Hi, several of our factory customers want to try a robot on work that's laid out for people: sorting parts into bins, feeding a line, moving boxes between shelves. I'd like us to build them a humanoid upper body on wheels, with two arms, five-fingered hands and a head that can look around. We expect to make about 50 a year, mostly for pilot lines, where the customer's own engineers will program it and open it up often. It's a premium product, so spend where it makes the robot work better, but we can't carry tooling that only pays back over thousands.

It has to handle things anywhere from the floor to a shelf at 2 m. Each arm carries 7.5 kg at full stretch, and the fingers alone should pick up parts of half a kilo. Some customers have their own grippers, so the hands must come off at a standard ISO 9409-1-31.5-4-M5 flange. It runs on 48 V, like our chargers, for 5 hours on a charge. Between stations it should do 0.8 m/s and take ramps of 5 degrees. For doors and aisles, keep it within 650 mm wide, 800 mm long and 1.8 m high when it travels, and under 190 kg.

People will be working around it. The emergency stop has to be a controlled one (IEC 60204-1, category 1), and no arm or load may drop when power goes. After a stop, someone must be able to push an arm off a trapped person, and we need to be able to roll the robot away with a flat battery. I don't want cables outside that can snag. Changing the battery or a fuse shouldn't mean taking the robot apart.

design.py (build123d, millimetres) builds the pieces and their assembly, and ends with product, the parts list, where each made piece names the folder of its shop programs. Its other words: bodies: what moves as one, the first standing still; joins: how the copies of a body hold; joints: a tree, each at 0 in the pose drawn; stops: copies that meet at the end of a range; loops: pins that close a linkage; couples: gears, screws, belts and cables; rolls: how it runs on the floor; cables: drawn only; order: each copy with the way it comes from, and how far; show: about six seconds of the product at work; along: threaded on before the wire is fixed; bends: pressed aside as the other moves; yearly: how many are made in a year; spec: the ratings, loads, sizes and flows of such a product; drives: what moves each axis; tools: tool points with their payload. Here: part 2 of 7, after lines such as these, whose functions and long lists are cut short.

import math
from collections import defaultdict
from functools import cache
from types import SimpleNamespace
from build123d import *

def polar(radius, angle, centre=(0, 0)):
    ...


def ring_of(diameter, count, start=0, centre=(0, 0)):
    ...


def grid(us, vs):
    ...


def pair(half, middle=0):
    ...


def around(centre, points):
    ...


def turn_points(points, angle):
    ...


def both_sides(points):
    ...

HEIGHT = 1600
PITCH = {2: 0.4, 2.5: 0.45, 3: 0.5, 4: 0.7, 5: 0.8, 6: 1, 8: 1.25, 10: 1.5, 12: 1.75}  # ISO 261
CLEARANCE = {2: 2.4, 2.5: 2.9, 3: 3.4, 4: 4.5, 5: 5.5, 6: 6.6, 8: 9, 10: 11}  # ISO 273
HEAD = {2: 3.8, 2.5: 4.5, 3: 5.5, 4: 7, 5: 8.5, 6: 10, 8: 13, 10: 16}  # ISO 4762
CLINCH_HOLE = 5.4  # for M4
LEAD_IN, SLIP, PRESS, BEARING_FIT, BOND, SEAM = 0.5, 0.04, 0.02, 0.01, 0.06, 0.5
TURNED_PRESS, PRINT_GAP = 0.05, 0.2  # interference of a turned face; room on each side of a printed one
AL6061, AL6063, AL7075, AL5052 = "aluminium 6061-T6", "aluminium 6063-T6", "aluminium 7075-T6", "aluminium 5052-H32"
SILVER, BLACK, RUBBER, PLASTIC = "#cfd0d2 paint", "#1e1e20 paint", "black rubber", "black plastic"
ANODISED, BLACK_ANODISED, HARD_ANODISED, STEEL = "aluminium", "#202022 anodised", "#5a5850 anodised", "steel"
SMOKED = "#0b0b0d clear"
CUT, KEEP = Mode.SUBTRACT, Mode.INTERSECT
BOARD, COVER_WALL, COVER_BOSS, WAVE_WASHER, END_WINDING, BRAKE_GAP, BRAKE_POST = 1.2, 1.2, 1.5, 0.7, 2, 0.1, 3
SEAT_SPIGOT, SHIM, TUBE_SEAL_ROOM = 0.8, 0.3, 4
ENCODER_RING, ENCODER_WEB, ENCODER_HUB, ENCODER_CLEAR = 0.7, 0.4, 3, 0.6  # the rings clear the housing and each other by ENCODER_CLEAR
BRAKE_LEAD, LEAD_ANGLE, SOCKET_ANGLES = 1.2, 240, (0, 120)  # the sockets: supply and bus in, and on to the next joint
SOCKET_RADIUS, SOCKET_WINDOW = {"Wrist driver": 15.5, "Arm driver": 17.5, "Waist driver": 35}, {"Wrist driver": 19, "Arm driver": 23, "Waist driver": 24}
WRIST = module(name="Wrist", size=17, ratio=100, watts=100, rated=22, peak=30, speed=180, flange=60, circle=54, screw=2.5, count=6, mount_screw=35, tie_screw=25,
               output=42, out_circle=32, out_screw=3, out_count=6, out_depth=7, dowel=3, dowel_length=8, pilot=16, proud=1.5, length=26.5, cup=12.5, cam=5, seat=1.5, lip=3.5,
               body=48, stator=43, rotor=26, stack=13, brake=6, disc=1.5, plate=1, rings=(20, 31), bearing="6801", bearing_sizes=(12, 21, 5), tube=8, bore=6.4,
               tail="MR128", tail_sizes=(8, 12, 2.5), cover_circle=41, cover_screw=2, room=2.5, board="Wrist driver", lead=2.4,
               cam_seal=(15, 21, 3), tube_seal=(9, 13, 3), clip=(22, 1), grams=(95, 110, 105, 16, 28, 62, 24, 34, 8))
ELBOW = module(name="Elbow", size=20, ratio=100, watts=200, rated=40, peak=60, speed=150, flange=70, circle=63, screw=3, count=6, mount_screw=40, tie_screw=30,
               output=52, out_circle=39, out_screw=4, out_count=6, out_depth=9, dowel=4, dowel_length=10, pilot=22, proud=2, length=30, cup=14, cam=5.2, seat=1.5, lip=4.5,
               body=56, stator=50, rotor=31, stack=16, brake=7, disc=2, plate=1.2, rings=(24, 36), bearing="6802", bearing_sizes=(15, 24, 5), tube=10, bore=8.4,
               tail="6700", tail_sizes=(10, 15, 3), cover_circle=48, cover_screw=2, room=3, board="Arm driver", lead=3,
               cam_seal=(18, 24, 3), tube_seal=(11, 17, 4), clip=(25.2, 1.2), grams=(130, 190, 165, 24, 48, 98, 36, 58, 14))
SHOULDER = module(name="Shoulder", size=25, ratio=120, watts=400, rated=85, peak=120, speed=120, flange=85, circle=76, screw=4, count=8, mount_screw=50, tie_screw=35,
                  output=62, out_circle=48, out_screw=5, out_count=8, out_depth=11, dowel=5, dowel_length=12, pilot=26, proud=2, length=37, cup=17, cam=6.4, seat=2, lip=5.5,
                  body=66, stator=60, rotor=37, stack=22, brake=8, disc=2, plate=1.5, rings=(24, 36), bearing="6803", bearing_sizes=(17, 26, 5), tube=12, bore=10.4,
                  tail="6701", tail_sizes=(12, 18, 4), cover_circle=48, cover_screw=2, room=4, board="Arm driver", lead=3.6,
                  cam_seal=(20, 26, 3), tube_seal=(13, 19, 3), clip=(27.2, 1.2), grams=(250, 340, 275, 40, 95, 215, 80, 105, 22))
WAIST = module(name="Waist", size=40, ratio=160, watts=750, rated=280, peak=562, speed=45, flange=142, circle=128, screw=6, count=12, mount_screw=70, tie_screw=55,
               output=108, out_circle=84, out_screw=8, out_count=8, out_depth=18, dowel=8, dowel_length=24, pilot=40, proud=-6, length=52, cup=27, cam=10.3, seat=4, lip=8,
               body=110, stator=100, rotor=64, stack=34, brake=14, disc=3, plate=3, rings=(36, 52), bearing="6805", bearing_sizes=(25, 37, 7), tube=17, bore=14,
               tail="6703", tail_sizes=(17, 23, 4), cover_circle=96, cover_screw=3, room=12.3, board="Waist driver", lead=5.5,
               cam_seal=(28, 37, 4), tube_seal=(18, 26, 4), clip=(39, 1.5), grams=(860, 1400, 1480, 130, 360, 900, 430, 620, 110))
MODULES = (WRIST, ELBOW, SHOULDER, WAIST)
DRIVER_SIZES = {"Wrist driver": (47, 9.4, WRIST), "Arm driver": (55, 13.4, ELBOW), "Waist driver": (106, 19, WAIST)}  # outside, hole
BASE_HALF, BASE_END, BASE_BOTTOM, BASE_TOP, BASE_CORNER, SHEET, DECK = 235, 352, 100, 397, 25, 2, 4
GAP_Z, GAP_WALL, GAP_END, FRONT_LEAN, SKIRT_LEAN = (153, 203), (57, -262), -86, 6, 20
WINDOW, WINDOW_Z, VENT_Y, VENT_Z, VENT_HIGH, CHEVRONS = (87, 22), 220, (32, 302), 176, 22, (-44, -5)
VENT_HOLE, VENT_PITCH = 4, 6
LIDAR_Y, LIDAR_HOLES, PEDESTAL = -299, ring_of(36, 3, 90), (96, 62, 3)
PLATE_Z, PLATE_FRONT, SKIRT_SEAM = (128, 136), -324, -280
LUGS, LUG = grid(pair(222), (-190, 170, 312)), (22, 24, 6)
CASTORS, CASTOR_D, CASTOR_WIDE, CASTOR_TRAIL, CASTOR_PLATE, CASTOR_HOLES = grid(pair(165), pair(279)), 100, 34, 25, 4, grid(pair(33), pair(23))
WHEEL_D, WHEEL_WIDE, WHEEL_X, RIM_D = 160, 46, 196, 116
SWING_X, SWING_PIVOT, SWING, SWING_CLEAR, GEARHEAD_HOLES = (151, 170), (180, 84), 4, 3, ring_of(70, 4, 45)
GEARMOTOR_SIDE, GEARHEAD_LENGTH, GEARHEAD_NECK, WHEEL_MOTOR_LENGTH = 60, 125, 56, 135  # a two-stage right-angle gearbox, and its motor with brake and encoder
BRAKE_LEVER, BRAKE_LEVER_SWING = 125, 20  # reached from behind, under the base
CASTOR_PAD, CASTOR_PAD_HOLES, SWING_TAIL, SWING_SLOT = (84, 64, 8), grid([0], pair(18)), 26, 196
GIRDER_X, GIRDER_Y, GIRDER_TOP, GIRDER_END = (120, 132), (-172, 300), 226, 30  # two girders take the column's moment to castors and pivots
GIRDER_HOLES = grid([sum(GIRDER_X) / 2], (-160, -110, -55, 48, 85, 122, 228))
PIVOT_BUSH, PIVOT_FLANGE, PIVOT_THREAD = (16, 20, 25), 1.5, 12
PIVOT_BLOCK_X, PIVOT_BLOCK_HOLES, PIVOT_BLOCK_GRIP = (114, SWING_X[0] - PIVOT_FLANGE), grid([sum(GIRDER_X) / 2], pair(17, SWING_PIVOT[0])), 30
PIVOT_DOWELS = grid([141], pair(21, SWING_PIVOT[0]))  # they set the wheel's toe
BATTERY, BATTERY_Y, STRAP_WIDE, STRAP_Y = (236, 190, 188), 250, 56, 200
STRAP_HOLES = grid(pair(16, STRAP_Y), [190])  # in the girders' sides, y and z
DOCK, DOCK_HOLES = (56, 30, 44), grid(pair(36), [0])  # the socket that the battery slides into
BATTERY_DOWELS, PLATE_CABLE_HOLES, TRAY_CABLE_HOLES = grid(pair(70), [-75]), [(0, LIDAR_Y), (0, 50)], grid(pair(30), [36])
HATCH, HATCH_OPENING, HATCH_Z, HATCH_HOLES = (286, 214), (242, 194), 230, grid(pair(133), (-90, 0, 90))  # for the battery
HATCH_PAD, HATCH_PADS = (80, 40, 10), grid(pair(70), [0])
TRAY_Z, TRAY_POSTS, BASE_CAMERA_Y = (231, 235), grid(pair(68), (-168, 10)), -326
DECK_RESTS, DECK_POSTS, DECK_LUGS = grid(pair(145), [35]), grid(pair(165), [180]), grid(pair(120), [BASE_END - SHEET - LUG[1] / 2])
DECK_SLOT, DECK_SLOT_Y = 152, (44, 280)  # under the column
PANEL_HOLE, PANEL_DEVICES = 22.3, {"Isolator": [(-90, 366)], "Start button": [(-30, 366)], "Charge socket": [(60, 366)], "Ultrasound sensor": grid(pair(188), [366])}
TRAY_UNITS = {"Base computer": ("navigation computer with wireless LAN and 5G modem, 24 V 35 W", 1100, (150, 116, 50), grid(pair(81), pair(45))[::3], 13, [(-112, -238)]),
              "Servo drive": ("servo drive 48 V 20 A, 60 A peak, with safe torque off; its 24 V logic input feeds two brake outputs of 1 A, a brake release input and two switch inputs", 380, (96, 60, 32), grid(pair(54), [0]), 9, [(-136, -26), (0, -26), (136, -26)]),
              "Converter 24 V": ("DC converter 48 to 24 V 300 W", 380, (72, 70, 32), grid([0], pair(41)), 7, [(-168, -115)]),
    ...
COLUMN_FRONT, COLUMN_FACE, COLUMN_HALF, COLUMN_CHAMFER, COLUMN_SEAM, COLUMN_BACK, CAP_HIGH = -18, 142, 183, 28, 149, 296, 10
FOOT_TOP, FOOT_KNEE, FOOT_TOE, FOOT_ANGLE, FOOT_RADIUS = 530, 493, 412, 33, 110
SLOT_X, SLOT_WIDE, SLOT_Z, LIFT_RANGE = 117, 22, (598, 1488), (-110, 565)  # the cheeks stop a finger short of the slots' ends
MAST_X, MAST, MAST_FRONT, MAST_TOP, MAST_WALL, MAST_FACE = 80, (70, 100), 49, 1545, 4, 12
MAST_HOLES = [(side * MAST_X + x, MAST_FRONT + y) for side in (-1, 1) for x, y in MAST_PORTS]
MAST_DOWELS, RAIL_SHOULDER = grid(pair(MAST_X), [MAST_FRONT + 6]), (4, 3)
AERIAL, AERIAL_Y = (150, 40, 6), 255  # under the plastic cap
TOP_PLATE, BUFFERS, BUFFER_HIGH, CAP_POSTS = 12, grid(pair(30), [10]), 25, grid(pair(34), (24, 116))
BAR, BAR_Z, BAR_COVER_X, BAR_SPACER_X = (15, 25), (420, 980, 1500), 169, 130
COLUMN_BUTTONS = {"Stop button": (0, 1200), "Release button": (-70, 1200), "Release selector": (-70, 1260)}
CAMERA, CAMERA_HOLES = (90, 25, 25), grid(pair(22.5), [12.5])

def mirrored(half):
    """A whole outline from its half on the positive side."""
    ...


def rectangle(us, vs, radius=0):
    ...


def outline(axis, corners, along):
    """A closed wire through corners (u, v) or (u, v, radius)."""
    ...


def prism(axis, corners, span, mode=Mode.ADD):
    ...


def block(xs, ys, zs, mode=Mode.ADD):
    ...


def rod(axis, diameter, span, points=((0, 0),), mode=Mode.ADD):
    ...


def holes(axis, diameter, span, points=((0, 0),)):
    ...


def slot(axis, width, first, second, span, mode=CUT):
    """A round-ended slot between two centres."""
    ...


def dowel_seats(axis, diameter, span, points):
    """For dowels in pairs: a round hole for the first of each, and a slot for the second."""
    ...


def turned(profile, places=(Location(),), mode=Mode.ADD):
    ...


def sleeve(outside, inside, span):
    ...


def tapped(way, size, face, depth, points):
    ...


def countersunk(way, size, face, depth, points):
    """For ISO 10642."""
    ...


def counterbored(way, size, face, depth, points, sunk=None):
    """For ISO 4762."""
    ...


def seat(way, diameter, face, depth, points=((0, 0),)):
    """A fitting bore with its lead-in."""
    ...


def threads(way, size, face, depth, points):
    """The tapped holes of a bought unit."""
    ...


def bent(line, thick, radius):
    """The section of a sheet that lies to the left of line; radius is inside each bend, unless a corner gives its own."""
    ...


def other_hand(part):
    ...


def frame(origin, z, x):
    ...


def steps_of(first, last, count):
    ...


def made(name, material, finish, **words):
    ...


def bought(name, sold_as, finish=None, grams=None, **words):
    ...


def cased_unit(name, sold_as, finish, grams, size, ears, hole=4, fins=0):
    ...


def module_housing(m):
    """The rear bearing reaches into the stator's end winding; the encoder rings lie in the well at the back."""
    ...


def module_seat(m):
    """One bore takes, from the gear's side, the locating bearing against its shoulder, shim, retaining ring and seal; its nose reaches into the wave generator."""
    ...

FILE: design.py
def module_shaft(m):
    """The front bearing's inner ring is held between its shoulder and the wave generator; the motor's encoder ring stops on its rear end."""
    journal, middle, collar = m.shaft + BEARING_FIT, m.shaft + 2, m.z_plate - m.plate
    with BuildPart() as shaft:
        turned([(m.shaft_bore, m.z_top), (journal, m.z_top, 0.3), (journal, m.z_front), (middle + BEARING_FIT, m.z_front, 0.3), (middle + BEARING_FIT, collar), (middle + 2, collar),
                (middle + 2, collar - 2), (middle - BOND, collar - 2), (middle - BOND, m.z_rear + m.bearing_w, 0.3), (journal, m.z_rear + m.bearing_w),
                (journal, m.z_stub, 0.2), (m.shaft_bore, m.z_stub)])
    return shaft.part


def module_tube(m):
    """Its head is the pilot of the next link, and is flared for the cable. A seal runs on its hard-anodised shank, and the output's encoder ring stops on its shoulder."""
    flare, end, shank, shoulder = min(m.pilot - 3, m.bore + 2 * (m.proud + m.out_depth) - 4), m.z_tail, m.tube_seal[0], m.z_encoder + ENCODER_HUB
    with BuildPart() as tube:
        turned([(flare, m.proud), (m.pilot + TURNED_PRESS, m.proud, 0.3), (m.pilot + TURNED_PRESS, -m.out_depth, 0.3), (shank, -m.out_depth), (shank, shoulder, 0.2),
                (m.tube - SLIP, shoulder), (m.tube - SLIP, end, 0.2), (m.bore, end, 0.3), (m.bore, m.proud - (flare - m.bore) / 2)])
    return tube.part


def module_cover(m):
    """Clamps the driver board, and carries the bearing of the cable tube."""
    tail, floor = m.tail_sizes, m.z_end + COVER_WALL
    hub, shoulder = m.z_tail + tail[2], m.z_tail
    with BuildPart() as cover:
        turned([(m.body - 0.5, m.z_board), (m.body - 0.5, m.z_end, LEAD_IN), (tail[1] - 2, m.z_end, 0.3), (tail[1] - 2, shoulder), (m.tail_seat, shoulder), (m.tail_seat, hub, 0.3),
                (tail[1] + 3, hub), (tail[1] + 3, floor), (m.body - 3, floor), (m.body - 3, m.z_board)])
        rod("Z", m.cover_post, (m.z_board, floor), m.cover_holes)
        counterbored("-Z", m.cover_screw, m.z_end, m.z_board - m.z_end, m.cover_holes, m.z_board - m.z_end - COVER_BOSS)
        for angle in SOCKET_ANGLES:  # windows for the plugs
            prism("Z", turn_points([c[:2] for c in rectangle((tail[1] / 2 + 3, m.body), pair(SOCKET_WINDOW[m.board] / 2))], angle), (m.z_end, m.z_board), CUT)
    return cover.part


def driver_board(name):
    outside, hole, m = DRIVER_SIZES[name]
    with BuildPart() as board:
        sleeve(outside, hole, (0, BOARD))
        holes("Z", m.cover_screw + 0.2, (0, BOARD), [(-x, y) for x, y in ring_of(m.cover_circle, 3, 0)])
    return board.part


def raceway(m, gap):
    middle, size = (m.z_ring + m.z_spline) / 2 - 1, (m.z_ring - m.z_spline) / 5
    return [(m.output + gap, middle + size), (m.output + gap + 2 * size, middle), (m.output + gap, middle - size)]


def reducer_ring(m):
    with BuildPart() as ring:
        turned([(m.output + 5, m.z_ring), (m.flange, m.z_ring, 0.3), (m.flange, m.z_spline), (m.output + 0.1, m.z_spline), *raceway(m, 0.1)[::-1],
                (m.output + 0.1, m.z_ring - 2), (m.output + 5, m.z_ring - 2)])
        holes("Z", CLEARANCE[m.screw], (m.z_ring, m.z_spline), m.mount_holes + m.tie_holes)
        holes("Z", HEAD[m.screw] + 0.4, (m.z_ring, m.z_tie), m.tie_holes)
    return ring.part


def reducer_seal(m):
    with BuildPart() as seal:
        turned([(m.output + 0.04, m.z_ring - 0.6), (m.output + 2, m.z_ring), (m.output + 5, m.z_ring), (m.output + 5, m.z_ring - 2), (m.output + 3, m.z_ring - 2),
                (m.output + 3, m.z_ring - 1), (m.output + 0.04, m.z_ring - 1.2)])
    return seal.part


def reducer_output(m):
    with BuildPart() as output:
        turned([(m.pilot, 0, 0.3), (m.output, 0, 0.3), *raceway(m, 0), (m.output, m.z_spline + 0.2), (m.gear - 6, m.z_spline + 0.2), (m.gear - 6, m.z_spline - 0.2),
                (m.shaft_bore, m.z_spline - 0.2), (m.shaft_bore, -m.out_depth), (m.pilot, -m.out_depth)])
        holes("Z", m.out_screw, (0, -m.out_depth - 1), m.out_holes)
        holes("Z", m.dowel - PRESS, (0, -1.5 * m.dowel), m.dowel_holes)
    return output.part


def reducer_spline(m):
    """The seat is piloted in its back, on liquid gasket."""
    teeth, recess = m.z_rim + m.cam + 0.6, m.z_seat + SEAT_SPIGOT + 0.2
    with BuildPart() as spline:
        turned([(m.gear + 2, m.z_spline), (m.flange, m.z_spline), (m.flange, m.z_seat), (m.gear + 5, m.z_seat, 0.3), (m.gear + 5, recess),
                (m.gear + 0.1, recess), (m.gear + 0.1, teeth), (m.gear + 2, teeth)])
        holes("Z", CLEARANCE[m.screw], (m.z_spline, m.z_seat), m.mount_holes + m.tie_holes)
    return spline.part


def reducer_flexspline(m):
    top = m.z_rim + m.cup
    with BuildPart() as cup:
        turned([(m.shaft_bore, top), (m.gear, top), (m.gear, m.z_rim), (m.gear - 1.6, m.z_rim), (m.gear - 1.6, top - 0.8), (m.shaft_bore, top - 0.8)])
    return cup.part


def reducer_wave_generator(m):
    """The cam lies in the cup's mouth. Its ground hub runs in the seat's seal, and its boss holds the seal of the cable tube."""
    (hub, *_), (_, pocket, deep), bore = m.cam_seal, m.tube_seal, m.shaft - PRESS
    back, foot, dish, web = m.z_rim + 0.3, m.z_front + m.bearing_w, m.bearing_d + 4.5, m.z_nose + 0.6
    with BuildPart() as cam:
        turned([(bore, m.z_top), (pocket, m.z_top), (pocket, m.z_top + deep, 0.3), (pocket + 4, m.z_top + deep), (pocket + 4, back + m.cam), (m.gear - 1.7, back + m.cam), (m.gear - 1.7, back),
                (dish, back), (dish, web), (hub, web), (hub, foot, 0.4), (bore, foot, 0.3)])
    return cam.part


def shaft_seal(sizes):
    """Lies above z = 0, with its lip toward the grease at +z."""
    shaft, outside, wide = sizes
    name, case = f"Shaft seal {shaft}x{outside}x{wide}", outside + 2 * PRESS

    @bought(name, f"radial shaft seal {shaft} x {outside} x {wide}, steel-backed, with a light lip", RUBBER, material="rubber NBR")
    def make_shaft_seal():
        with BuildPart() as seal:
            turned([(shaft + 1, 0), (case, 0, 0.2), (case, wide), (case - 1.4, wide), (case - 1.4, 1), (shaft + 2, 1), (shaft + 1.2, wide - 0.4), (shaft, wide - 0.6), (shaft, wide - 1)])
        return seal.part
    return name


def retaining_ring(m):
    groove, thick = m.clip
    with BuildPart() as ring:
        sleeve(groove, m.bearing_d - 3, (m.z_clip, m.z_clip + thick))
        block((0, groove), pair(2), (m.z_clip, m.z_clip + thick), CUT)
    return ring.part


def motor_stator(m):
    """Laminations between two end windings."""
    top, foot, d = m.z_stator, m.z_stator - m.stack, m.stator - BOND
    with BuildPart() as stator:
        turned([(m.rotor + 1, top - END_WINDING), (m.rotor + 3, top), (d - 4, top), (d, top - END_WINDING), (d, foot, 0.3), (m.rotor + 3, foot), (m.rotor + 1, foot + END_WINDING)])
        slot("Z", 1.6, polar(m.lead_radius + 1.4, LEAD_ANGLE), polar(m.stator / 2, LEAD_ANGLE), (foot, top))  # for the brake's lead
    return stator.part


def plain_ring(outside, inside, span):
    with BuildPart() as ring:
        sleeve(outside, inside, span)
    return ring.part


def hexagon(flats):
    return ring_of(flats / math.cos(math.pi / 6), 6)


def brake_magnet(m):
    """Magnet and armature, and the counter plate on three posts; the springs press the disc between the two, so no thrust reaches the rotor."""
    # It is drawn released, with armature and springs as part of the magnet
    outside, face = m.stator - 1, m.z_brake - m.brake
    with BuildPart() as brake:
        sleeve(outside, m.bearing_d + 3 + BOND, (m.z_brake, face))
        rod("Z", BRAKE_POST, (face, m.z_plate), ring_of(outside - BRAKE_POST - 0.6, 3, 60))
        sleeve(outside, math.ceil(1.2 * m.hub), (m.z_plate, m.z_plate - m.plate))
        slot("Z", 2, polar(outside / 2 - 1, LEAD_ANGLE), polar(outside, LEAD_ANGLE), (m.z_plate, m.z_plate - m.plate))  # for its lead
    return brake.part


def brake_disc(m):
    """It floats along its hub."""
    span = (m.z_disc, m.z_disc - m.disc)
    with BuildPart() as disc:
        rod("Z", m.stator - 2 * BRAKE_POST - 3, span)
        prism("Z", hexagon(m.hub + SLIP), span, CUT)
    return disc.part


def brake_hub(m):
    span = (m.z_plate - m.plate, m.z_disc)
    with BuildPart() as hub:
        prism("Z", hexagon(m.hub), span)
        turned([(0, span[0]), (1.2 * m.hub, span[0]), (1.2 * m.hub, span[1], 0.08 * m.hub), (0, span[1])], mode=KEEP)
        holes("Z", m.shaft + 2 - PRESS, span)
    return hub.part


def motor_encoder_ring(m):
    """Its steel carrier is a cap on the shaft's end, and reaches round the output's ring."""
    (inner, outer), hub, front, back = m.rings, m.bearing_d - 4, m.z_rear - ENCODER_CLEAR, m.z_stub - ENCODER_WEB
    with BuildPart() as ring:
        turned([(m.shaft + BOND, front), (hub, front), (hub, m.z_stub), (outer, m.z_stub), (outer, m.z_encoder), (inner + 1, m.z_encoder), (inner + 1, back),
                (m.shaft_bore + 0.4, back), (m.shaft_bore + 0.4, m.z_stub), (m.shaft + BOND, m.z_stub)])
    return ring.part


def output_encoder_ring(m):
    hub, front, face = m.tube_seal[0], m.z_encoder + ENCODER_HUB, m.z_encoder + ENCODER_RING
    with BuildPart() as ring:
        turned([(m.tube, front), (hub, front), (hub, face), (m.rings[0], face), (m.rings[0], m.z_encoder), (m.tube, m.z_encoder)])
    return ring.part


def list_module(m):
    gear = f"strain wave reducer size {m.size}, {m.ratio}:1, flat cup unit {m.flange} x {m.length:g} of the high-torque grade, with crossed-roller bearing"
    motor, brake = f"frameless motor {m.stator} x {m.stack}, 48 V {m.watts} W", f"spring-applied brake {m.stator - 1}, {m.peak / m.ratio:.1f} N m, 48 V 4 W"
    tapped_output = threads("+Z", m.out_screw, 0, m.out_depth + 1, m.out_holes)
    bought(f"{m.name} bearing ring", gear, STEEL, m.grams[0])(lambda: reducer_ring(m))
    bought(f"{m.name} output ring", gear, STEEL, m.grams[1], threads=tapped_output)(lambda: reducer_output(m))
    bought(f"{m.name} circular spline", gear, "blackened steel", m.grams[2])(lambda: reducer_spline(m))
    bought(f"{m.name} flexspline", gear, STEEL, m.grams[3])(lambda: reducer_flexspline(m))
    bought(f"{m.name} wave generator", gear, STEEL, m.grams[4])(lambda: reducer_wave_generator(m))
    bought(f"{m.name} lip seal", gear, RUBBER, 1)(lambda: reducer_seal(m))
    bought(f"{m.name} stator", motor, "copper", m.grams[5])(lambda: motor_stator(m))
    bought(f"{m.name} rotor", motor, "blackened steel", m.grams[6])(lambda: plain_ring(m.rotor, m.shaft + 2, (m.z_plate - m.plate - 2, m.z_stator - m.stack + END_WINDING)))
    bought(f"{m.name} brake magnet", brake, "zinc steel", m.grams[7])(lambda: brake_magnet(m))
    bought(f"{m.name} brake disc", brake, "dark grey plastic", m.grams[8])(lambda: brake_disc(m))
    bought(f"{m.name} brake hub", f"hexagon hub {m.hub} for a friction disc, bore {m.shaft + 2}", STEEL, material="steel")(lambda: brake_hub(m))
    # The shim is chosen to leave the rotor 0.05 of end float at most. The gear's thrust goes backward into the seat's shoulder, and forward into the retaining ring.
    bought(f"{m.name} shim", f"bearing shim {m.bearing_d - 3} x {m.bearing_d} x {SHIM}, in steps of 0.05", STEEL, material="steel")(lambda: plain_ring(m.bearing_d - 0.2, m.bearing_d - 3, (m.z_clip - SHIM, m.z_clip)))
    bought(f"{m.name} retaining ring", f"retaining ring without lugs for a bore of {m.bearing_d}, groove to DIN 472", "blackened steel", material="spring steel", flexible=True)(lambda: retaining_ring(m))
    # The wave washer is drawn flat, at its fitted height
    bought(f"{m.name} wave washer", f"wave washer for bearing {m.bearing}, free height {2 * WAVE_WASHER:g}", STEEL, material="spring steel")(lambda: plain_ring(m.bearing_d - 0.2, m.bearing_d - 3, (m.z_rear, m.z_rear - WAVE_WASHER)))
    bought(f"{m.name} motor encoder ring", f"magnetic nonius ring {m.rings[1]} on a steel carrier, bore {m.shaft}", "blackened steel", 3)(lambda: motor_encoder_ring(m))
    bought(f"{m.name} output encoder ring", f"magnetic nonius ring {m.rings[0]} on a steel carrier, bore {m.tube}, 18 bit", "blackened steel", 2)(lambda: output_encoder_ring(m))


for size in MODULES:
    list_module(size)


@made("Wrist housing", AL7075, BLACK_ANODISED)
def make_wrist_housing():
    return module_housing(WRIST)


@made("Wrist seat", AL7075, BLACK_ANODISED)
def make_wrist_seat():
    return module_seat(WRIST)


@made("Wrist rotor shaft", "alloy steel 42CrMo4", STEEL)
def make_wrist_rotor_shaft():
    return module_shaft(WRIST)


@made("Wrist cable tube", AL7075, HARD_ANODISED)
def make_wrist_cable_tube():
    return module_tube(WRIST)


@made("Wrist cover", "PA12", PLASTIC)
def make_wrist_cover():
    return module_cover(WRIST)


@made("Elbow housing", AL7075, BLACK_ANODISED)
def make_elbow_housing():
    return module_housing(ELBOW)


@made("Elbow seat", AL7075, BLACK_ANODISED)
def make_elbow_seat():
    return module_seat(ELBOW)


@made("Elbow rotor shaft", "alloy steel 42CrMo4", STEEL)
def make_elbow_rotor_shaft():
    return module_shaft(ELBOW)


@made("Elbow cable tube", AL7075, HARD_ANODISED)
def make_elbow_cable_tube():
    return module_tube(ELBOW)


@made("Elbow cover", "PA12", PLASTIC)
def make_elbow_cover():
    return module_cover(ELBOW)


@made("Shoulder housing", AL7075, BLACK_ANODISED)
def make_shoulder_housing():
    return module_housing(SHOULDER)


@made("Shoulder seat", AL7075, BLACK_ANODISED)
def make_shoulder_seat():
    return module_seat(SHOULDER)


@made("Shoulder rotor shaft", "alloy steel 42CrMo4", STEEL)
def make_shoulder_rotor_shaft():
    return module_shaft(SHOULDER)


@made("Shoulder cable tube", AL7075, HARD_ANODISED)
def make_shoulder_cable_tube():
    return module_tube(SHOULDER)


@made("Shoulder cover", "PA12", PLASTIC)
def make_shoulder_cover():
    return module_cover(SHOULDER)


@made("Waist housing", AL7075, BLACK_ANODISED)
def make_waist_housing():
    return module_housing(WAIST)


@made("Waist seat", AL7075, BLACK_ANODISED)
def make_waist_seat():
    return module_seat(WAIST)


@made("Waist rotor shaft", "alloy steel 42CrMo4", STEEL)
def make_waist_rotor_shaft():
    return module_shaft(WAIST)


@made("Waist cable tube", AL7075, HARD_ANODISED)
def make_waist_cable_tube():
    return module_tube(WAIST)


@made("Waist cover", "PA12", PLASTIC)
def make_waist_cover():
    return module_cover(WAIST)


@made("Wrist driver", "FR4", "green")
def make_wrist_driver():
    return driver_board("Wrist driver")


@made("Arm driver", "FR4", "green")
def make_arm_driver():
    return driver_board("Arm driver")


@bought("Waist driver", "ring servo drive 106, 48 V 20 A, 60 A peak, two encoder heads, brake output, CAN", "green", 110)
def make_waist_driver():
    return driver_board("Waist driver")


# ================================================================ Base
UPPER_FRONT = Plane((0, -BASE_END, BASE_TOP - DECK), x_dir=(1, 0, 0), z_dir=(0, *polar(1, 90 + FRONT_LEAN)))
SKIRT_FRONT = Plane((0, -BASE_END, BASE_BOTTOM), x_dir=(1, 0, 0), z_dir=(0, *polar(1, 90 - SKIRT_LEAN)))
WINDOW_PLACE = Location(UPPER_FRONT) * frame((0, 0, (WINDOW_Z - BASE_TOP + DECK) / math.cos(math.radians(FRONT_LEAN))), "-Y", "+X")


def front_at(plane, z):
    return plane.origin.Y + (z - plane.origin.Z) * plane.z_dir.Y / plane.z_dir.Z


def wrapped_front(plane, legs, side_view):
    """A sheet round the front of the base, cut to its side view with square edges."""
    section = outline("Z", [(-BASE_HALF, legs), (-BASE_HALF, 0, BASE_CORNER), (BASE_HALF, 0, BASE_CORNER), (BASE_HALF, legs)], -450)
    tube = plane * Solid.extrude(Face(section), (0, 0, 700))
    keep = Solid.extrude(Face(outline("X", side_view, -300)), (600, 0, 0))
    skin = [face for side in tube.faces() if abs(side.normal_at().dot(plane.z_dir)) < 0.01 and side.normal_at().dot(plane.y_dir) < 0.9 for face in (side & keep).faces()]
    return Solid.thicken(Shell(skin), -SHEET)


def chevron(y, long):
    """A dark recess ahead of the vent, whose ends point forward."""
    low, high = pair(VENT_HIGH / 2, VENT_Z)
    return [(y + 9, low, 2), (y + long + 4, low, 1), (y + long - 4, VENT_Z, 12), (y + long + 4, high, 1), (y + 9, high, 2), (y - 3, VENT_Z, 8)]


def vent_openings():
    low, high = pair(VENT_HIGH / 2, VENT_Z)
    return [chevron(y, 24) for y in CHEVRONS] + [[(VENT_Y[0] + 9, low, 2), (VENT_Y[1], low, 2), (VENT_Y[1], high, 2), (VENT_Y[0] + 9, high, 2), (VENT_Y[0] - 3, VENT_Z, 8)]]


@made("Base shell", AL5052, SILVER)
def make_base_shell():
    low, high = GAP_Z
    rear, top = BASE_END - BASE_CORNER - 3, BASE_TOP - DECK - SEAM
    side_view = [(-400, top), (-400, high), (GAP_END, high), (GAP_END, low), (SKIRT_SEAM, low), (SKIRT_SEAM, BASE_BOTTOM), (rear, BASE_BOTTOM), (rear, top)]
    with BuildPart() as shell:
        add(wrapped_front(UPPER_FRONT, 800, side_view))
        for opening in vent_openings():
            prism("X", opening, pair(BASE_HALF + 1), CUT)
        with BuildSketch(Plane(WINDOW_PLACE)):
            SlotOverall(*WINDOW)
        extrude(amount=SHEET + 1, both=True, mode=CUT)
    return shell.part


@made("Skirt", AL5052, SILVER)
def make_skirt():
    side_view = [(-400, BASE_BOTTOM), (SKIRT_SEAM, BASE_BOTTOM), (SKIRT_SEAM, GAP_Z[0]), (-400, GAP_Z[0])]
    with BuildPart() as skirt:
        add(wrapped_front(SKIRT_FRONT, 100, side_view))
    return skirt.part


@made("Rear panel", AL5052, SILVER)
def make_rear_panel():
    legs, inner = BASE_END - BASE_CORNER - 3, BASE_CORNER - SHEET
    with BuildPart() as panel:
        prism("Z", bent([(BASE_HALF, legs), (BASE_HALF, BASE_END), (-BASE_HALF, BASE_END), (-BASE_HALF, legs)], SHEET, inner), (BASE_BOTTOM, BASE_TOP - DECK - SEAM))
        holes("Y", PANEL_HOLE, (BASE_END - SHEET, BASE_END), [p for places in PANEL_DEVICES.values() for p in places])
        prism("Y", rectangle(pair(HATCH_OPENING[0] / 2), pair(HATCH_OPENING[1] / 2, HATCH_Z), 3), (BASE_END - SHEET, BASE_END), CUT)
        holes("Y", CLINCH_HOLE, (BASE_END - SHEET, BASE_END), around((0, HATCH_Z), HATCH_HOLES))
    return panel.part


@made("Battery hatch", AL5052, SILVER)
def make_battery_hatch():
    with BuildPart() as hatch:
        prism("Z", rectangle(pair(HATCH[0] / 2), pair(HATCH[1] / 2), 8), (0, SHEET))
        holes("Z", CLEARANCE[4], (0, SHEET), HATCH_HOLES)
    return hatch.part


@bought("Hatch pad", "foam pad 80 x 40 x 10, EPDM, self-adhesive", RUBBER, 5, material="foam")
def make_hatch_pad():
    """Squeezed by 30%, it holds the battery against its dowels."""
    with BuildPart() as pad:
        block(pair(HATCH_PAD[0] / 2), pair(HATCH_PAD[1] / 2), (-HATCH_PAD[2], 0))
    return pad.part


def gap_panel(plane, z):
    """Floor or ceiling of the lidar's gap; z is where it comes nearest to the shell."""
    side, front = BASE_HALF - SHEET, front_at(plane, z) + SHEET / abs(plane.z_dir.Z) + 0.1
    prism("Z", mirrored([(side, front, (BASE_CORNER - SHEET) / abs(plane.z_dir.Z)), (side, GAP_END + 10), (GAP_WALL[0] - 4, GAP_WALL[1] + 6)]), (0, SHEET))

@made("Gap floor", AL5052, SILVER)
def make_gap_floor():
    with BuildPart() as panel:
        gap_panel(SKIRT_FRONT, GAP_Z[0] - 0.6)
        holes("Z", CLEARANCE[3], (0, SHEET), around((0, LIDAR_Y), LIDAR_HOLES))
        holes("Z", 10, (0, SHEET), [(0, LIDAR_Y)])
    return panel.part


@made("Gap ceiling", AL5052, SILVER)
def make_gap_ceiling():
    with BuildPart() as panel:
        gap_panel(UPPER_FRONT, GAP_Z[1])
    return panel.part


@made("Gap wall", AL5052, SILVER)
def make_gap_wall():
    side, (half, y) = BASE_HALF - SHEET, GAP_WALL
    with BuildPart() as wall:
        prism("Z", bent([(-side, GAP_END), (-half, y), (half, y), (side, GAP_END)], SHEET, SHEET), GAP_Z)
    return wall.part


@made("Shell lug", AL5052, SILVER)
def make_shell_lug():
    with BuildPart() as lug:
        block(pair(LUG[0] / 2), pair(LUG[1] / 2), (0, LUG[2]))
        holes("Z", 5, (0, LUG[2]))
    return lug.part


@made("Side grille", AL5052, "#3a3b3e paint")
def make_side_grille():
    """It lies behind the shell's openings; x and y are the base's y and z."""
    with BuildPart() as grille:
        prism("Z", rectangle((CHEVRONS[0] - 9, VENT_Y[1] + 6), pair(VENT_HIGH / 2 + 6), 3), (0, SHEET))
        for row in (-1, 0, 1):
            holes("Z", VENT_HOLE, (0, SHEET), grid(range(VENT_Y[0] + 10 + abs(row) * VENT_PITCH // 2, VENT_Y[1] - 4, VENT_PITCH), [row * (VENT_PITCH + 0.5)]))
    return grille.part


@made("Camera window", "resin", SMOKED)
def make_camera_window():
    with BuildPart() as window:
        with BuildSketch(Plane.XY.offset(-SHEET)):
            SlotOverall(WINDOW[0] + 7, WINDOW[1] + 7)
        extrude(amount=-1.5)
        with BuildSketch(Plane.XY.offset(-SHEET)):
            SlotOverall(WINDOW[0] - 0.5, WINDOW[1] - 0.5)
        extrude(amount=SHEET)
    return window.part


@made("Lidar pedestal", AL5052, SILVER)
def make_lidar_pedestal():
    with BuildPart() as pedestal:
        with BuildSketch():
            SlotOverall(*PEDESTAL[:2])
        extrude(amount=PEDESTAL[2])
        holes("Z", CLEARANCE[3], (0, PEDESTAL[2]), LIDAR_HOLES)
        holes("Z", 10, (0, PEDESTAL[2]))
    return pedestal.part


@bought("Lidar", "2D lidar 55, 270 degrees, 25 m, 12 V 3 W", SILVER, 150, threads=threads("-Z", 3, 0, 6, LIDAR_HOLES))
def make_lidar():
    with BuildPart() as lidar:
        turned([(0, 0), (55, 0), (55, 3), (52, 4), (45, 41, 2), (0, 41)])
        holes("Z", 3, (0, 6), LIDAR_HOLES)
    return lidar.part


@made("Deck", AL5052, BLACK)
def make_deck():
    """It slides out forward from under the column's covers, and so opens the electrics."""
    with BuildPart() as deck:
        prism("Z", rectangle(pair(BASE_HALF + 1.5), pair(BASE_END + 1.5), BASE_CORNER), (0, DECK))
        prism("Z", rectangle(pair(DECK_SLOT), (DECK_SLOT_Y[0], BASE_END + 20), 6), (0, DECK), CUT)
        holes("Z", CLEARANCE[6], (0, DECK), DECK_POSTS)
    return deck.part


@made("Rear deck", AL5052, BLACK)
def make_rear_deck():
    with BuildPart() as deck:
        prism("Z", rectangle(pair(DECK_SLOT - SEAM), (DECK_SLOT_Y[1], BASE_END + 1.5), 1), (0, DECK))
        countersunk("+Z", 5, DECK, DECK, DECK_LUGS)
    return deck.part


SWING_MIDDLE, (CASTOR_X, CASTOR_Y) = sum(SWING_X) / 2, CASTORS[-1]
DOCK_Y = BATTERY_Y - BATTERY[1] / 2 - DOCK[1] / 2


@made("Base plate", "mild steel S235", BLACK)
def make_base_plate():
    side, span, well = BASE_HALF - SHEET - 2, (0, PLATE_Z[1] - PLATE_Z[0]), WHEEL_X - WHEEL_WIDE / 2 - SWING_CLEAR
    with BuildPart() as plate:
        prism("Z", mirrored([(side, PLATE_FRONT, 24), (side, -75, 3), (well, -75, 5), (well, 75, 5), (side, 75, 3), (side, BASE_END - SHEET - 2, 24)]), span)
        (left, right), (front, back), (inner, outer) = pair(CASTOR_PAD[0] / 2 + SWING_CLEAR, CASTOR_X), pair(CASTOR_PAD[1] / 2 + 6, CASTOR_Y), pair((SWING_X[1] - SWING_X[0]) / 2 + SWING_CLEAR, SWING_MIDDLE)
        window = [(inner, SWING_SLOT), (outer, SWING_SLOT), (outer, front), (right, front), (right, back), (left, back), (left, front), (inner, front)]  # for a rocker's tail
        for hand in (1, -1):
            prism("Z", [(hand * x, y, 2) for x, y in window], span, CUT)
        holes("Z", 30, span, PLATE_CABLE_HOLES)
        holes("Z", CLEARANCE[10], span, MAST_HOLES)
        holes("Z", CLEARANCE[8], span, both_sides(PIVOT_BLOCK_HOLES + GIRDER_HOLES))
        holes("Z", 6 - PRESS, span, both_sides(PIVOT_DOWELS))
        holes("Z", CLEARANCE[5], span, LUGS)
        holes("Z", 8, span, [p for castor in CASTORS if castor[1] < 0 for p in around(castor, CASTOR_HOLES)])
        holes("Z", 8 - PRESS, span, MAST_DOWELS + around((0, BATTERY_Y), BATTERY_DOWELS))
        holes("Z", 6, span, TRAY_POSTS + DECK_RESTS + DECK_POSTS + around((0, DOCK_Y), DOCK_HOLES))
    return plate.part


def swung(y, z, angle):
    """Where a point of a rocker lies when its tail has risen by angle."""
    return around(SWING_PIVOT, turn_points([(y - SWING_PIVOT[0], z - SWING_PIVOT[1])], angle))[0]


@made("Base girder", "mild steel S235", "zinc steel")
def make_base_girder():
    """Lies in x and y, which are the base's y and z. It is screwed to the base plate from below, and its tail is the upper stop of the rear castor's pad."""
    (front, back), foot, span = GIRDER_Y, PLATE_Z[1], (0, GIRDER_X[1] - GIRDER_X[0])
    heel, toe = (swung(y, PLATE_Z[0] + CASTOR_PAD[2], SWING) for y in (CASTOR_Y - CASTOR_PAD[1] / 2 - 2, back))
    with BuildPart() as girder:
        prism("Z", [(front, foot, 2), (heel[0] - 4, foot), (*heel, 3), (*toe, 3), (toe[0], toe[1] + GIRDER_END, 6), (STRAP_Y - STRAP_WIDE / 2, GIRDER_TOP, 40),
                    (0, GIRDER_TOP, 40), (front, foot + GIRDER_END, 6)], span)
        tapped("-Y", 8, foot, 14, [(y, span[1] / 2) for x, y in GIRDER_HOLES + PIVOT_BLOCK_HOLES])
        holes("Z", 6, span, STRAP_HOLES)
    return girder.part


CASTOR = "swivel castor 100 x 34, polyurethane, 150 kg"


@bought("Castor plate", CASTOR, "blackened steel", 230)
def make_castor_plate():
    top = PLATE_Z[0]
    with BuildPart() as plate:
        prism("Z", rectangle(pair(42), pair(32), 7), (top - CASTOR_PLATE, top))
        turned([(0, top - 4), (46, top - 4), (46, top - 10), (16, top - 10), (16, top - 20.1), (30, top - 20.1), (30, top - 24), (0, top - 24)])
        holes("Z", CLEARANCE[8], (top - CASTOR_PLATE, top), CASTOR_HOLES)
    return plate.part


@bought("Castor fork", CASTOR, BLACK, 330)
def make_castor_fork():
    top, axle, gap = PLATE_Z[0] - 10.05, (-CASTOR_TRAIL, CASTOR_D / 2), CASTOR_WIDE / 2 + 1.5
    with BuildPart() as fork:
        prism("X", [(-30, top), (26, top), (26, 80, 30), (axle[0] + 8, axle[1] - 15, 10), (axle[0] - 13, axle[1] - 9, 10), (-30, 96, 40)], pair(gap + 4))
        block(pair(gap), pair(60), (0, top - 10), CUT)
        holes("Z", 16.1, (top - 10, top))
        rod("X", 10, pair(gap), [axle])
        rod("X", 14, (gap + 4, gap + 7), [axle])
        rod("X", 14, (-gap - 7, -gap - 4), [axle])
    return fork.part


@bought("Castor wheel", CASTOR, RUBBER, 290)
def make_castor_wheel():
    half, r = CASTOR_WIDE / 2, CASTOR_D / 2
    with BuildPart() as wheel:
        section = [(-half - 1.4, 5.04), (half + 1.4, 5.04), (half + 1.4, 10), (half - 3, 12), (half - 3, 27), (half, 30), (half, r, 15), (-half, r, 15), (-half, 30), (3 - half, 27), (3 - half, 12), (-half - 1.4, 10)]
        revolve(Face(outline("Z", section, 0)), Axis.X)
    return wheel.part


@made("Swing arm", AL6061, BLACK_ANODISED)
def make_swing_arm():
    """Lies in x and y, which are the base's y and z. Its pad meets the base plate when the drive wheel has risen fully."""
    (y, z), axle, span = SWING_PIVOT, WHEEL_D / 2, (0, SWING_X[1] - SWING_X[0])
    pad = lambda along: (y + along, z + (PLATE_Z[0] - z - abs(along) * math.sin(math.radians(SWING))) / math.cos(math.radians(SWING)))
    sole, (heel, toe) = PLATE_Z[0] + CASTOR_PAD[2], pair(CASTOR_PAD[1] / 2, CASTOR_Y)
    with BuildPart() as arm:
        prism("Z", [(-34, axle + 32, 6), (-34, axle - 34, 10), (34, axle - 34, 10), (70, z - 22, 20), (y + 16, z - 22, 16), (heel - 16, z + 26, 20), (heel - 8, sole, 6), (toe, sole),
                    (toe, sole + SWING_TAIL, 10), (heel - 22, sole + SWING_TAIL, 14), (SWING_SLOT + 8, axle + 32, 10), (y - 86, axle + 32, 10),
                    pad(-106), pad(-140), (y - 154, axle + 32, 10)], span)
        seat("+Z", 50, span[1], span[1], [(0, axle)])
        seat("+Z", PIVOT_BUSH[1], span[1], span[1], [SWING_PIVOT])
        holes("Z", CLEARANCE[5], span, around((0, axle), GEARHEAD_HOLES))
        tapped("-Y", 8, sole, 15, [(CASTOR_Y + along, span[1] / 2) for _, along in CASTOR_PAD_HOLES])
    return arm.part


@made("Castor pad", "mild steel S235", BLACK)
def make_castor_pad():
    """Joins a rear castor to its rocker; the rocker lies toward -x of its middle."""
    wide, deep, thick = CASTOR_PAD
    with BuildPart() as pad:
        prism("Z", rectangle(pair(wide / 2), pair(deep / 2), 4), (0, thick))
        holes("Z", 8, (0, thick), CASTOR_HOLES)
        countersunk("-Z", 8, 0, thick, around((SWING_MIDDLE - CASTOR_X, 0), CASTOR_PAD_HOLES))
    return pad.part


@made("Pivot block", AL7075, BLACK_ANODISED)
def make_pivot_block():
    y, z = SWING_PIVOT
    with BuildPart() as pivot:
        block(PIVOT_BLOCK_X, pair(27, y), (z - 16, PLATE_Z[0]))
        holes("X", PIVOT_THREAD, PIVOT_BLOCK_X, [SWING_PIVOT])
        counterbored("-Z", 8, z - 16, PLATE_Z[0] - z + 16, PIVOT_BLOCK_HOLES, PLATE_Z[0] - z + 16 - PIVOT_BLOCK_GRIP)
        dowel_seats("Z", 6.03, (PLATE_Z[0] - 11, PLATE_Z[0]), PIVOT_DOWELS)
    return pivot.part


@bought("Pivot bush", "flanged plain bush 16 x 20 x 25, flange 24 x 1.5, sintered bronze", "bronze", 21)
def make_pivot_bush():
    (bore, outside, length), face = PIVOT_BUSH, 0.05 - PIVOT_FLANGE
    with BuildPart() as bush:
        turned([(bore + SLIP, face), (outside + 4, face), (outside + 4, 0), (outside + 2 * PRESS, 0), (outside + 2 * PRESS, length - PIVOT_FLANGE, 0.4), (bore + SLIP, length - PIVOT_FLANGE)])
    return bush.part


@bought("Pivot screw", "shoulder screw ISO 7379 16 x 25, M12", "blackened steel", 90, threads=[{"male": True, "d": PIVOT_THREAD, "pitch": PITCH[PIVOT_THREAD], "from": (0, 0, 0), "to": (0, 0, -18)}])
def make_pivot_screw():
    d, head = PIVOT_BUSH[0], PIVOT_BUSH[2] + 0.1
    with BuildPart() as pivot:
        turned([(0, -18), (PIVOT_THREAD, -18, 1), (PIVOT_THREAD, 0), (d, 0), (d, head), (24, head), (24, head + 11, 0.8), (0, head + 11)])
        prism("Z", ring_of(9.2, 6), (head + 5, head + 11), CUT)
    return pivot.part


GEARMOTOR = "servo gearmotor 60, 48 V 400 W, with right-angle planetary gearbox 20:1, long shaft, encoder, and 24 V 8 W brake with a latching hand release"
LEVER_PIVOT = (GEARHEAD_NECK + WHEEL_MOTOR_LENGTH + 8, GEARMOTOR_SIDE / 2 - GEARHEAD_LENGTH)  # x and z, on the motor's axis


@bought("Wheel motor case", GEARMOTOR, BLACK, 3500, threads=threads("+Z", 5, 0, 10, GEARHEAD_HOLES))
def make_wheel_motor_case():
    """The gearbox lies along -z from its flange, and the motor along +x from the gearbox's far end."""
    half, (x, z), end = GEARMOTOR_SIDE / 2, LEVER_PIVOT, GEARHEAD_NECK + WHEEL_MOTOR_LENGTH
    with BuildPart() as case:
        prism("Z", rectangle(pair(half), pair(half), 3), (-GEARHEAD_LENGTH, 0))
        rod("X", 50, (half, GEARHEAD_NECK), [(0, z)])
        prism("X", rectangle(pair(half), pair(half, z), 9), (GEARHEAD_NECK, end))
        block((end - 32, end - 6), pair(9), (-GEARHEAD_LENGTH - 14, -GEARHEAD_LENGTH))  # plug
        turned([(0, 0), (50 - SLIP, 0), (50 - SLIP, 5, LEAD_IN), (0, 5)])
        holes("Z", 17.06, (-30, 5))
        holes("Z", 30.06, (-20.03, -9.97))
        holes("Z", 5, (-10, 0), GEARHEAD_HOLES)
        block((end, x + 16), pair(9), (z - 17, z + 10))  # the lever's gate
        for angle in (0, -BRAKE_LEVER_SWING):
            slot("Y", 10.04, LEVER_PIVOT, polar(24, angle, LEVER_PIVOT), pair(4.04))
        rod("Y", 5, pair(5), [LEVER_PIVOT])
    return case.part


@bought("Wheel brake lever", GEARMOTOR, "#c0281e paint", 80)
def make_wheel_brake_lever():
    """Pushed inward, it lifts the brake and latches, so that a robot without power can be rolled. Its cam isn't drawn"""
    with BuildPart() as lever:
        slot("Y", 10, LEVER_PIVOT, polar(BRAKE_LEVER, 0, LEVER_PIVOT), pair(4), Mode.ADD)
        rod("X", 18, (LEVER_PIVOT[0] + BRAKE_LEVER - 35, LEVER_PIVOT[0] + BRAKE_LEVER + 6), [(0, LEVER_PIVOT[1])])
        holes("Y", 5.06, pair(4), [LEVER_PIVOT])
    return lever.part


WHEEL_FACE = WHEEL_X + WHEEL_WIDE / 2 - 9 - SWING_X[0]  # where the hub's screw bears, from the gearhead's flange


@bought("Wheel motor shaft", GEARMOTOR, STEEL, 200, threads=threads("+Z", 5, WHEEL_FACE - 0.5, 14, [(0, 0)]))
def make_wheel_motor_shaft():
    with BuildPart() as shaft:
        turned([(0, -29), (17, -29), (17, -20), (30, -20), (30, -10), (17, -10), (17, 26), (14, 26), (14, WHEEL_FACE - 0.5, LEAD_IN), (0, WHEEL_FACE - 0.5)])
        block((4, 8), pair(2.49), (28, 44), CUT)  # keyway 5 P9
        holes("Z", 5, (WHEEL_FACE - 14.5, WHEEL_FACE))
    return shaft.part


@made("Wheel hub", AL6061, BLACK_ANODISED)
def make_wheel_hub():
    """From the gearhead's flange."""
    inner, outer = pair(WHEEL_WIDE / 2, WHEEL_X - SWING_X[0])
    with BuildPart() as hub:
        turned([(14.02, 26, LEAD_IN), (RIM_D - 14, 26), (RIM_D - 14, inner, LEAD_IN), (RIM_D + 6, inner, LEAD_IN), (RIM_D + 6, inner + 3), (RIM_D - BOND, inner + 3), (RIM_D - BOND, outer, 1),
                (RIM_D - 14, outer, 1), (RIM_D - 14, outer - 3), (44, outer - 3, 1), (44, WHEEL_FACE), (14.02, WHEEL_FACE, LEAD_IN)])
        block((0, 9.3), pair(2.5), (26, WHEEL_FACE), CUT)
    return hub.part


@bought("Tyre", "polyurethane tread ring 160 x 43, bore 116, 92 Shore A", RUBBER, 560)
def make_tyre():
    inner, outer = pair(WHEEL_WIDE / 2, WHEEL_X - SWING_X[0])
    with BuildPart() as tyre:
        revolve(Face(outline("Y", [(RIM_D / 2, inner + 3), (WHEEL_D / 2, inner + 3, 12), (WHEEL_D / 2, outer, 12), (RIM_D / 2, outer)], 0)), Axis.Z)
    return tyre.part


@bought("Hub washer", "wide washer ISO 7094 5.5 x 18 x 2", "blackened steel", 4)
def make_hub_washer():
    return plain_ring(18, 5.5, (0, 2))


DOCK_PLUG = ((-18, 18), (12, 36))  # across and high


@bought("Battery", "lithium battery 48 V 40 Ah, with management, protection, thermistor and drawer plug; fuses of 100 A for drives, 10 A for logic and 25 A for charging", "#28456e plastic", 16500)
def make_battery():
    front, back = pair(BATTERY[1] / 2)
    with BuildPart() as battery:
        prism("Y", rectangle(pair(BATTERY[0] / 2), (4, BATTERY[2]), 4), (front, back))
        for x, y in BATTERY_DOWELS:
            block(pair(25, x), (front, back), (0, 4))  # foot
            slot("Z", 8.6, (x, front), (x, y - 0.3), (0, 12))  # it slides onto its dowels from behind
        prism("Y", rectangle(*DOCK_PLUG, 3), (front - 12, front))
        prism("Y", rectangle(pair(50), pair(13, BATTERY[2] - 50), 8), (back - 22, back), CUT)  # grip
    return battery.part


@bought("Battery socket", "floating drawer socket 58 V, two poles of 120 A, two of 25 A and pilots, keyed", PLASTIC, 120)
def make_battery_socket():
    wide, deep, high = DOCK
    with BuildPart() as socket:
        block(pair(wide / 2), pair(deep / 2), (0, high))
        block(pair(DOCK_HOLES[1][0] + 7), pair(9), (0, 6))
        holes("Z", CLEARANCE[6], (0, 6), DOCK_HOLES)
        for play, depth in ((0.2, 12.5), (1.5, 2)):
            prism("Y", rectangle(*((low - play, high + play) for low, high in DOCK_PLUG), 3), (deep / 2 - depth, deep / 2), CUT)
    return socket.part


@made("Battery strap", "mild steel S235", "zinc steel")
def make_battery_strap():
    side, top, foot = GIRDER_X[1], PLATE_Z[1] + BATTERY[2] + 0.6, STRAP_HOLES[0][1] - 12
    with BuildPart() as strap:
        prism("Y", bent([(-side, foot), (-side, top), (side, top), (side, foot)], SHEET, SHEET), pair(STRAP_WIDE / 2, STRAP_Y))
        holes("X", CLEARANCE[6], pair(side + SHEET), STRAP_HOLES)
    return strap.part


for unit_name, (text, grams, case, ears, fins, _) in TRAY_UNITS.items():
    cased_unit(unit_name, text, "dark grey paint" if fins else "#e0b020 plastic" if "relay" in text else PLASTIC, grams, case, ears, fins=fins)


@made("Electrics tray", "mild steel S235", "zinc steel")
def make_electrics_tray():
    span = (0, TRAY_Z[1] - TRAY_Z[0])
    with BuildPart() as tray:
        prism("Z", mirrored([(40, BASE_CAMERA_Y, 3), (60, -304, 10), (206, -304, 14), (206, 24, 5), (42, 24, 3), (42, 46, 5)]), span)
        holes("Z", 10, span, TRAY_CABLE_HOLES)
        holes("Z", CLEARANCE[6], span, TRAY_POSTS)
        holes("Z", CLEARANCE[3], span, around((0, BASE_CAMERA_Y), CAMERA_HOLES))
        holes("Z", 4, span, [p for *_, ears, _, places in TRAY_UNITS.values() for at in places for p in around(at, ears)])
        holes("Z", 26, span, [(8, -215)])  # cables
    return tray.part


PANEL_THREAD = {"d": 22, "pitch": 1}


def panel_device(name, sold_as, finish, grams, head):
    """For a 22.3 panel hole, IEC 60947-5-1; the panel's face is z = 0."""
    @bought(name, sold_as, finish, grams, threads=[{"male": True, **PANEL_THREAD, "from": (0, 0, 0), "to": (0, 0, -12)}])
    def make_device():
        with BuildPart() as device:
            turned([(0, -30), (19, -30, 1), (19, -12), (22, -12), (22, 0), *head, (0, head[-1][1])])
        return device.part


panel_device("Isolator", "key switch 22, 48 V 10 A", PLASTIC, 45, [(29, 0), (29, 3, 1), (18, 3), (18, 4)])
panel_device("Start button", "push button 22 with lamp, 24 V", "stainless steel", 30, [(27, 0), (27, 2, 0.8), (18, 2), (18, 2.5)])
panel_device("Charge socket", "charging socket 22, two poles and pilot, 58 V 20 A", "brass", 40, [(30, 0), (30, 4, 1)])
panel_device("Ultrasound sensor", "ultrasound and infrared range sensor 22, 12 V", PLASTIC, 20, [(26, 0), (26, 2, 0.8)])
panel_device("Release button", "push button 22, hold to run, two make contacts, 24 V", "#e0b020 plastic", 30, [(27, 0), (27, 2, 0.8), (18, 2), (18, 2.5)])
panel_device("Release selector", "selector switch 22, four positions: arms, waist, lift, wheels; 24 V", PLASTIC, 40, [(29, 0), (29, 3, 1), (20, 3), (18, 14, 1)])
panel_device("Stop button", "emergency stop button 22, two break contacts, 24 V", "#c0281e plastic", 60, [(30, 0), (30, 10), (20, 10), (20, 15), (40, 17), (40, 26, 4)])


@bought("Panel nut", "panel nut M22 x 1", "zinc steel", 6, threads=[{"male": False, **PANEL_THREAD, "from": (0, 0, 0), "to": (0, 0, -4)}])
def make_panel_nut():
    with BuildPart() as nut:
        prism("Z", ring_of(30, 6), (-4, 0))
        holes("Z", 22, (-4, 0))
    return nut.part


# ================================================================ Column and lift
def flare(z):
    """How far the column's foot stands forward at the height z."""
    angle = math.radians(FOOT_ANGLE)
    down = FOOT_KNEE + FOOT_RADIUS * math.tan(angle / 2) - z
    if down < FOOT_RADIUS * math.sin(angle):
        return FOOT_RADIUS - math.sqrt(FOOT_RADIUS ** 2 - max(down, 0) ** 2)
    return (FOOT_KNEE - max(z, FOOT_TOE)) * math.tan(angle)


COVER_Z = (BASE_TOP + SEAM, HEIGHT - CAP_HIGH)
FOOT_TAB, FOOT_SIDE = COLUMN_FACE - 2, COLUMN_CHAMFER + 2


@made("Column front cover", AL5052, SILVER)
def make_column_front_cover():
    half = [(COLUMN_FACE, COLUMN_FRONT), (COLUMN_HALF, COLUMN_CHAMFER), (COLUMN_HALF, COLUMN_SEAM), (BAR_COVER_X - 10, COLUMN_SEAM)]
    toe = flare(FOOT_TOE)
    with BuildPart() as cover:
        prism("Z", bent([(-x, y) for x, y in reversed(half)] + half, SHEET, SHEET), COVER_Z)
        block(pair(COLUMN_HALF), (COLUMN_FRONT, FOOT_SIDE), (0, FOOT_TOP), CUT)
        prism("X", bent([(COLUMN_FRONT, FOOT_TOP), (COLUMN_FRONT, FOOT_KNEE, FOOT_RADIUS), (COLUMN_FRONT - toe, FOOT_TOE), (COLUMN_FRONT - toe, COVER_Z[0])], SHEET, SHEET), pair(FOOT_TAB))
        for x in pair(COLUMN_HALF - SHEET / 2):
            prism("X", [(FOOT_SIDE + 5, FOOT_TOP), (FOOT_SIDE, FOOT_TOP), (FOOT_SIDE, FOOT_KNEE, FOOT_RADIUS), (FOOT_SIDE - toe, FOOT_TOE), (FOOT_SIDE - toe, COVER_Z[0]), (FOOT_SIDE + 5, COVER_Z[0])], pair(SHEET / 2, x))
        for x in pair(SLOT_X):
            slot("Y", SLOT_WIDE, (x, SLOT_Z[0] + SLOT_WIDE / 2), (x, SLOT_Z[1] - SLOT_WIDE / 2), (COLUMN_FRONT, COLUMN_FRONT + SHEET))
        holes("Y", CLINCH_HOLE, (COLUMN_SEAM - SHEET, COLUMN_SEAM), grid(pair(BAR_COVER_X), BAR_Z))
    return cover.part


@made("Left foot corner", "PA12", SILVER)
def make_left_foot_corner():
    """Fills the flaring chamfer, and is bonded inside the side sheet."""
    inner = COLUMN_HALF - SHEET - BOND
    section = [(FOOT_TAB + 0.2, COLUMN_FRONT), (COLUMN_FACE, COLUMN_FRONT), (COLUMN_HALF, COLUMN_CHAMFER), (COLUMN_HALF, FOOT_SIDE - 0.3), (inner, FOOT_SIDE - 0.3), (inner, FOOT_SIDE + 10),
               (inner - 2.5, FOOT_SIDE + 10), (inner - 2.5, FOOT_SIDE), (FOOT_TAB + 0.2, COLUMN_FRONT + 5.5)]
    at = lambda z: [(x, y - flare(z)) for x, y in section]
    with BuildPart() as corner:
        add(Solid.make_loft([outline("Z", at(z), z) for z in steps_of(FOOT_TOE, FOOT_TOP - 0.2, 13)]))
        prism("Z", at(FOOT_TOE), (COVER_Z[0], FOOT_TOE))
    return corner.part


@made("Right foot corner", "PA12", SILVER)
def make_right_foot_corner():
    return other_hand(make_left_foot_corner())


@made("Column rear cover", AL5052, SILVER)
def make_column_rear_cover():
    line = [(COLUMN_HALF, COLUMN_SEAM + SEAM), (COLUMN_HALF, COLUMN_BACK), (-COLUMN_HALF, COLUMN_BACK), (-COLUMN_HALF, COLUMN_SEAM + SEAM)]
    wall = (COLUMN_BACK - SHEET, COLUMN_BACK)
    with BuildPart() as cover:
        prism("Z", bent(line, SHEET, SHEET), COVER_Z)
        holes("Y", CLEARANCE[5], wall, grid(pair(BAR_SPACER_X), BAR_Z))
        holes("Y", PANEL_HOLE, wall, COLUMN_BUTTONS.values())
        for z in range(540, 661, 15):  # vents behind the lift motor
            slot("Y", 6, (-60, z), (60, z), wall)
    return cover.part


def column_plan(inset):
    return mirrored([(COLUMN_FACE - 0.45 * inset, COLUMN_FRONT + inset), (COLUMN_HALF - inset, COLUMN_CHAMFER + 0.38 * inset), (COLUMN_HALF - inset, COLUMN_BACK - inset)])


@made("Column cap", "PA12", SILVER)
def make_column_cap():
    rim, foot = COVER_Z[1], MAST_TOP + TOP_PLATE
    with BuildPart() as cap:
        add(Solid.make_loft([outline("Z", column_plan(inset), z) for inset, z in ((0, rim), (0, rim + 3), (CAP_HIGH - 3, HEIGHT))], ruled=True))
        prism("Z", column_plan(SHEET + 1), (rim - 6, rim))
        block(pair(COLUMN_HALF), (COLUMN_SEAM - 4, COLUMN_SEAM + 2), (rim - 6, rim), CUT)
        prism("Z", column_plan(SHEET + 5), (rim - 6, HEIGHT - 3), CUT)
        for y in (24, 116, 220):
            block(pair(COLUMN_HALF - 8), pair(1.2, y), (rim - 3, HEIGHT - 3))
        rod("Z", 14, (foot, HEIGHT - 3), CAP_POSTS)
        counterbored("+Z", 4, HEIGHT, HEIGHT - foot, CAP_POSTS, HEIGHT - foot - 5)
    return cap.part


@bought("Aerial", "flat three-way aerial 150 x 40 for 5G, wireless LAN and the radio stop, self-adhesive", PLASTIC, 45)
def make_aerial():
    with BuildPart() as aerial:
        prism("Z", rectangle(pair(AERIAL[0] / 2), pair(AERIAL[1] / 2), 5), (-AERIAL[2], 0))
    return aerial.part
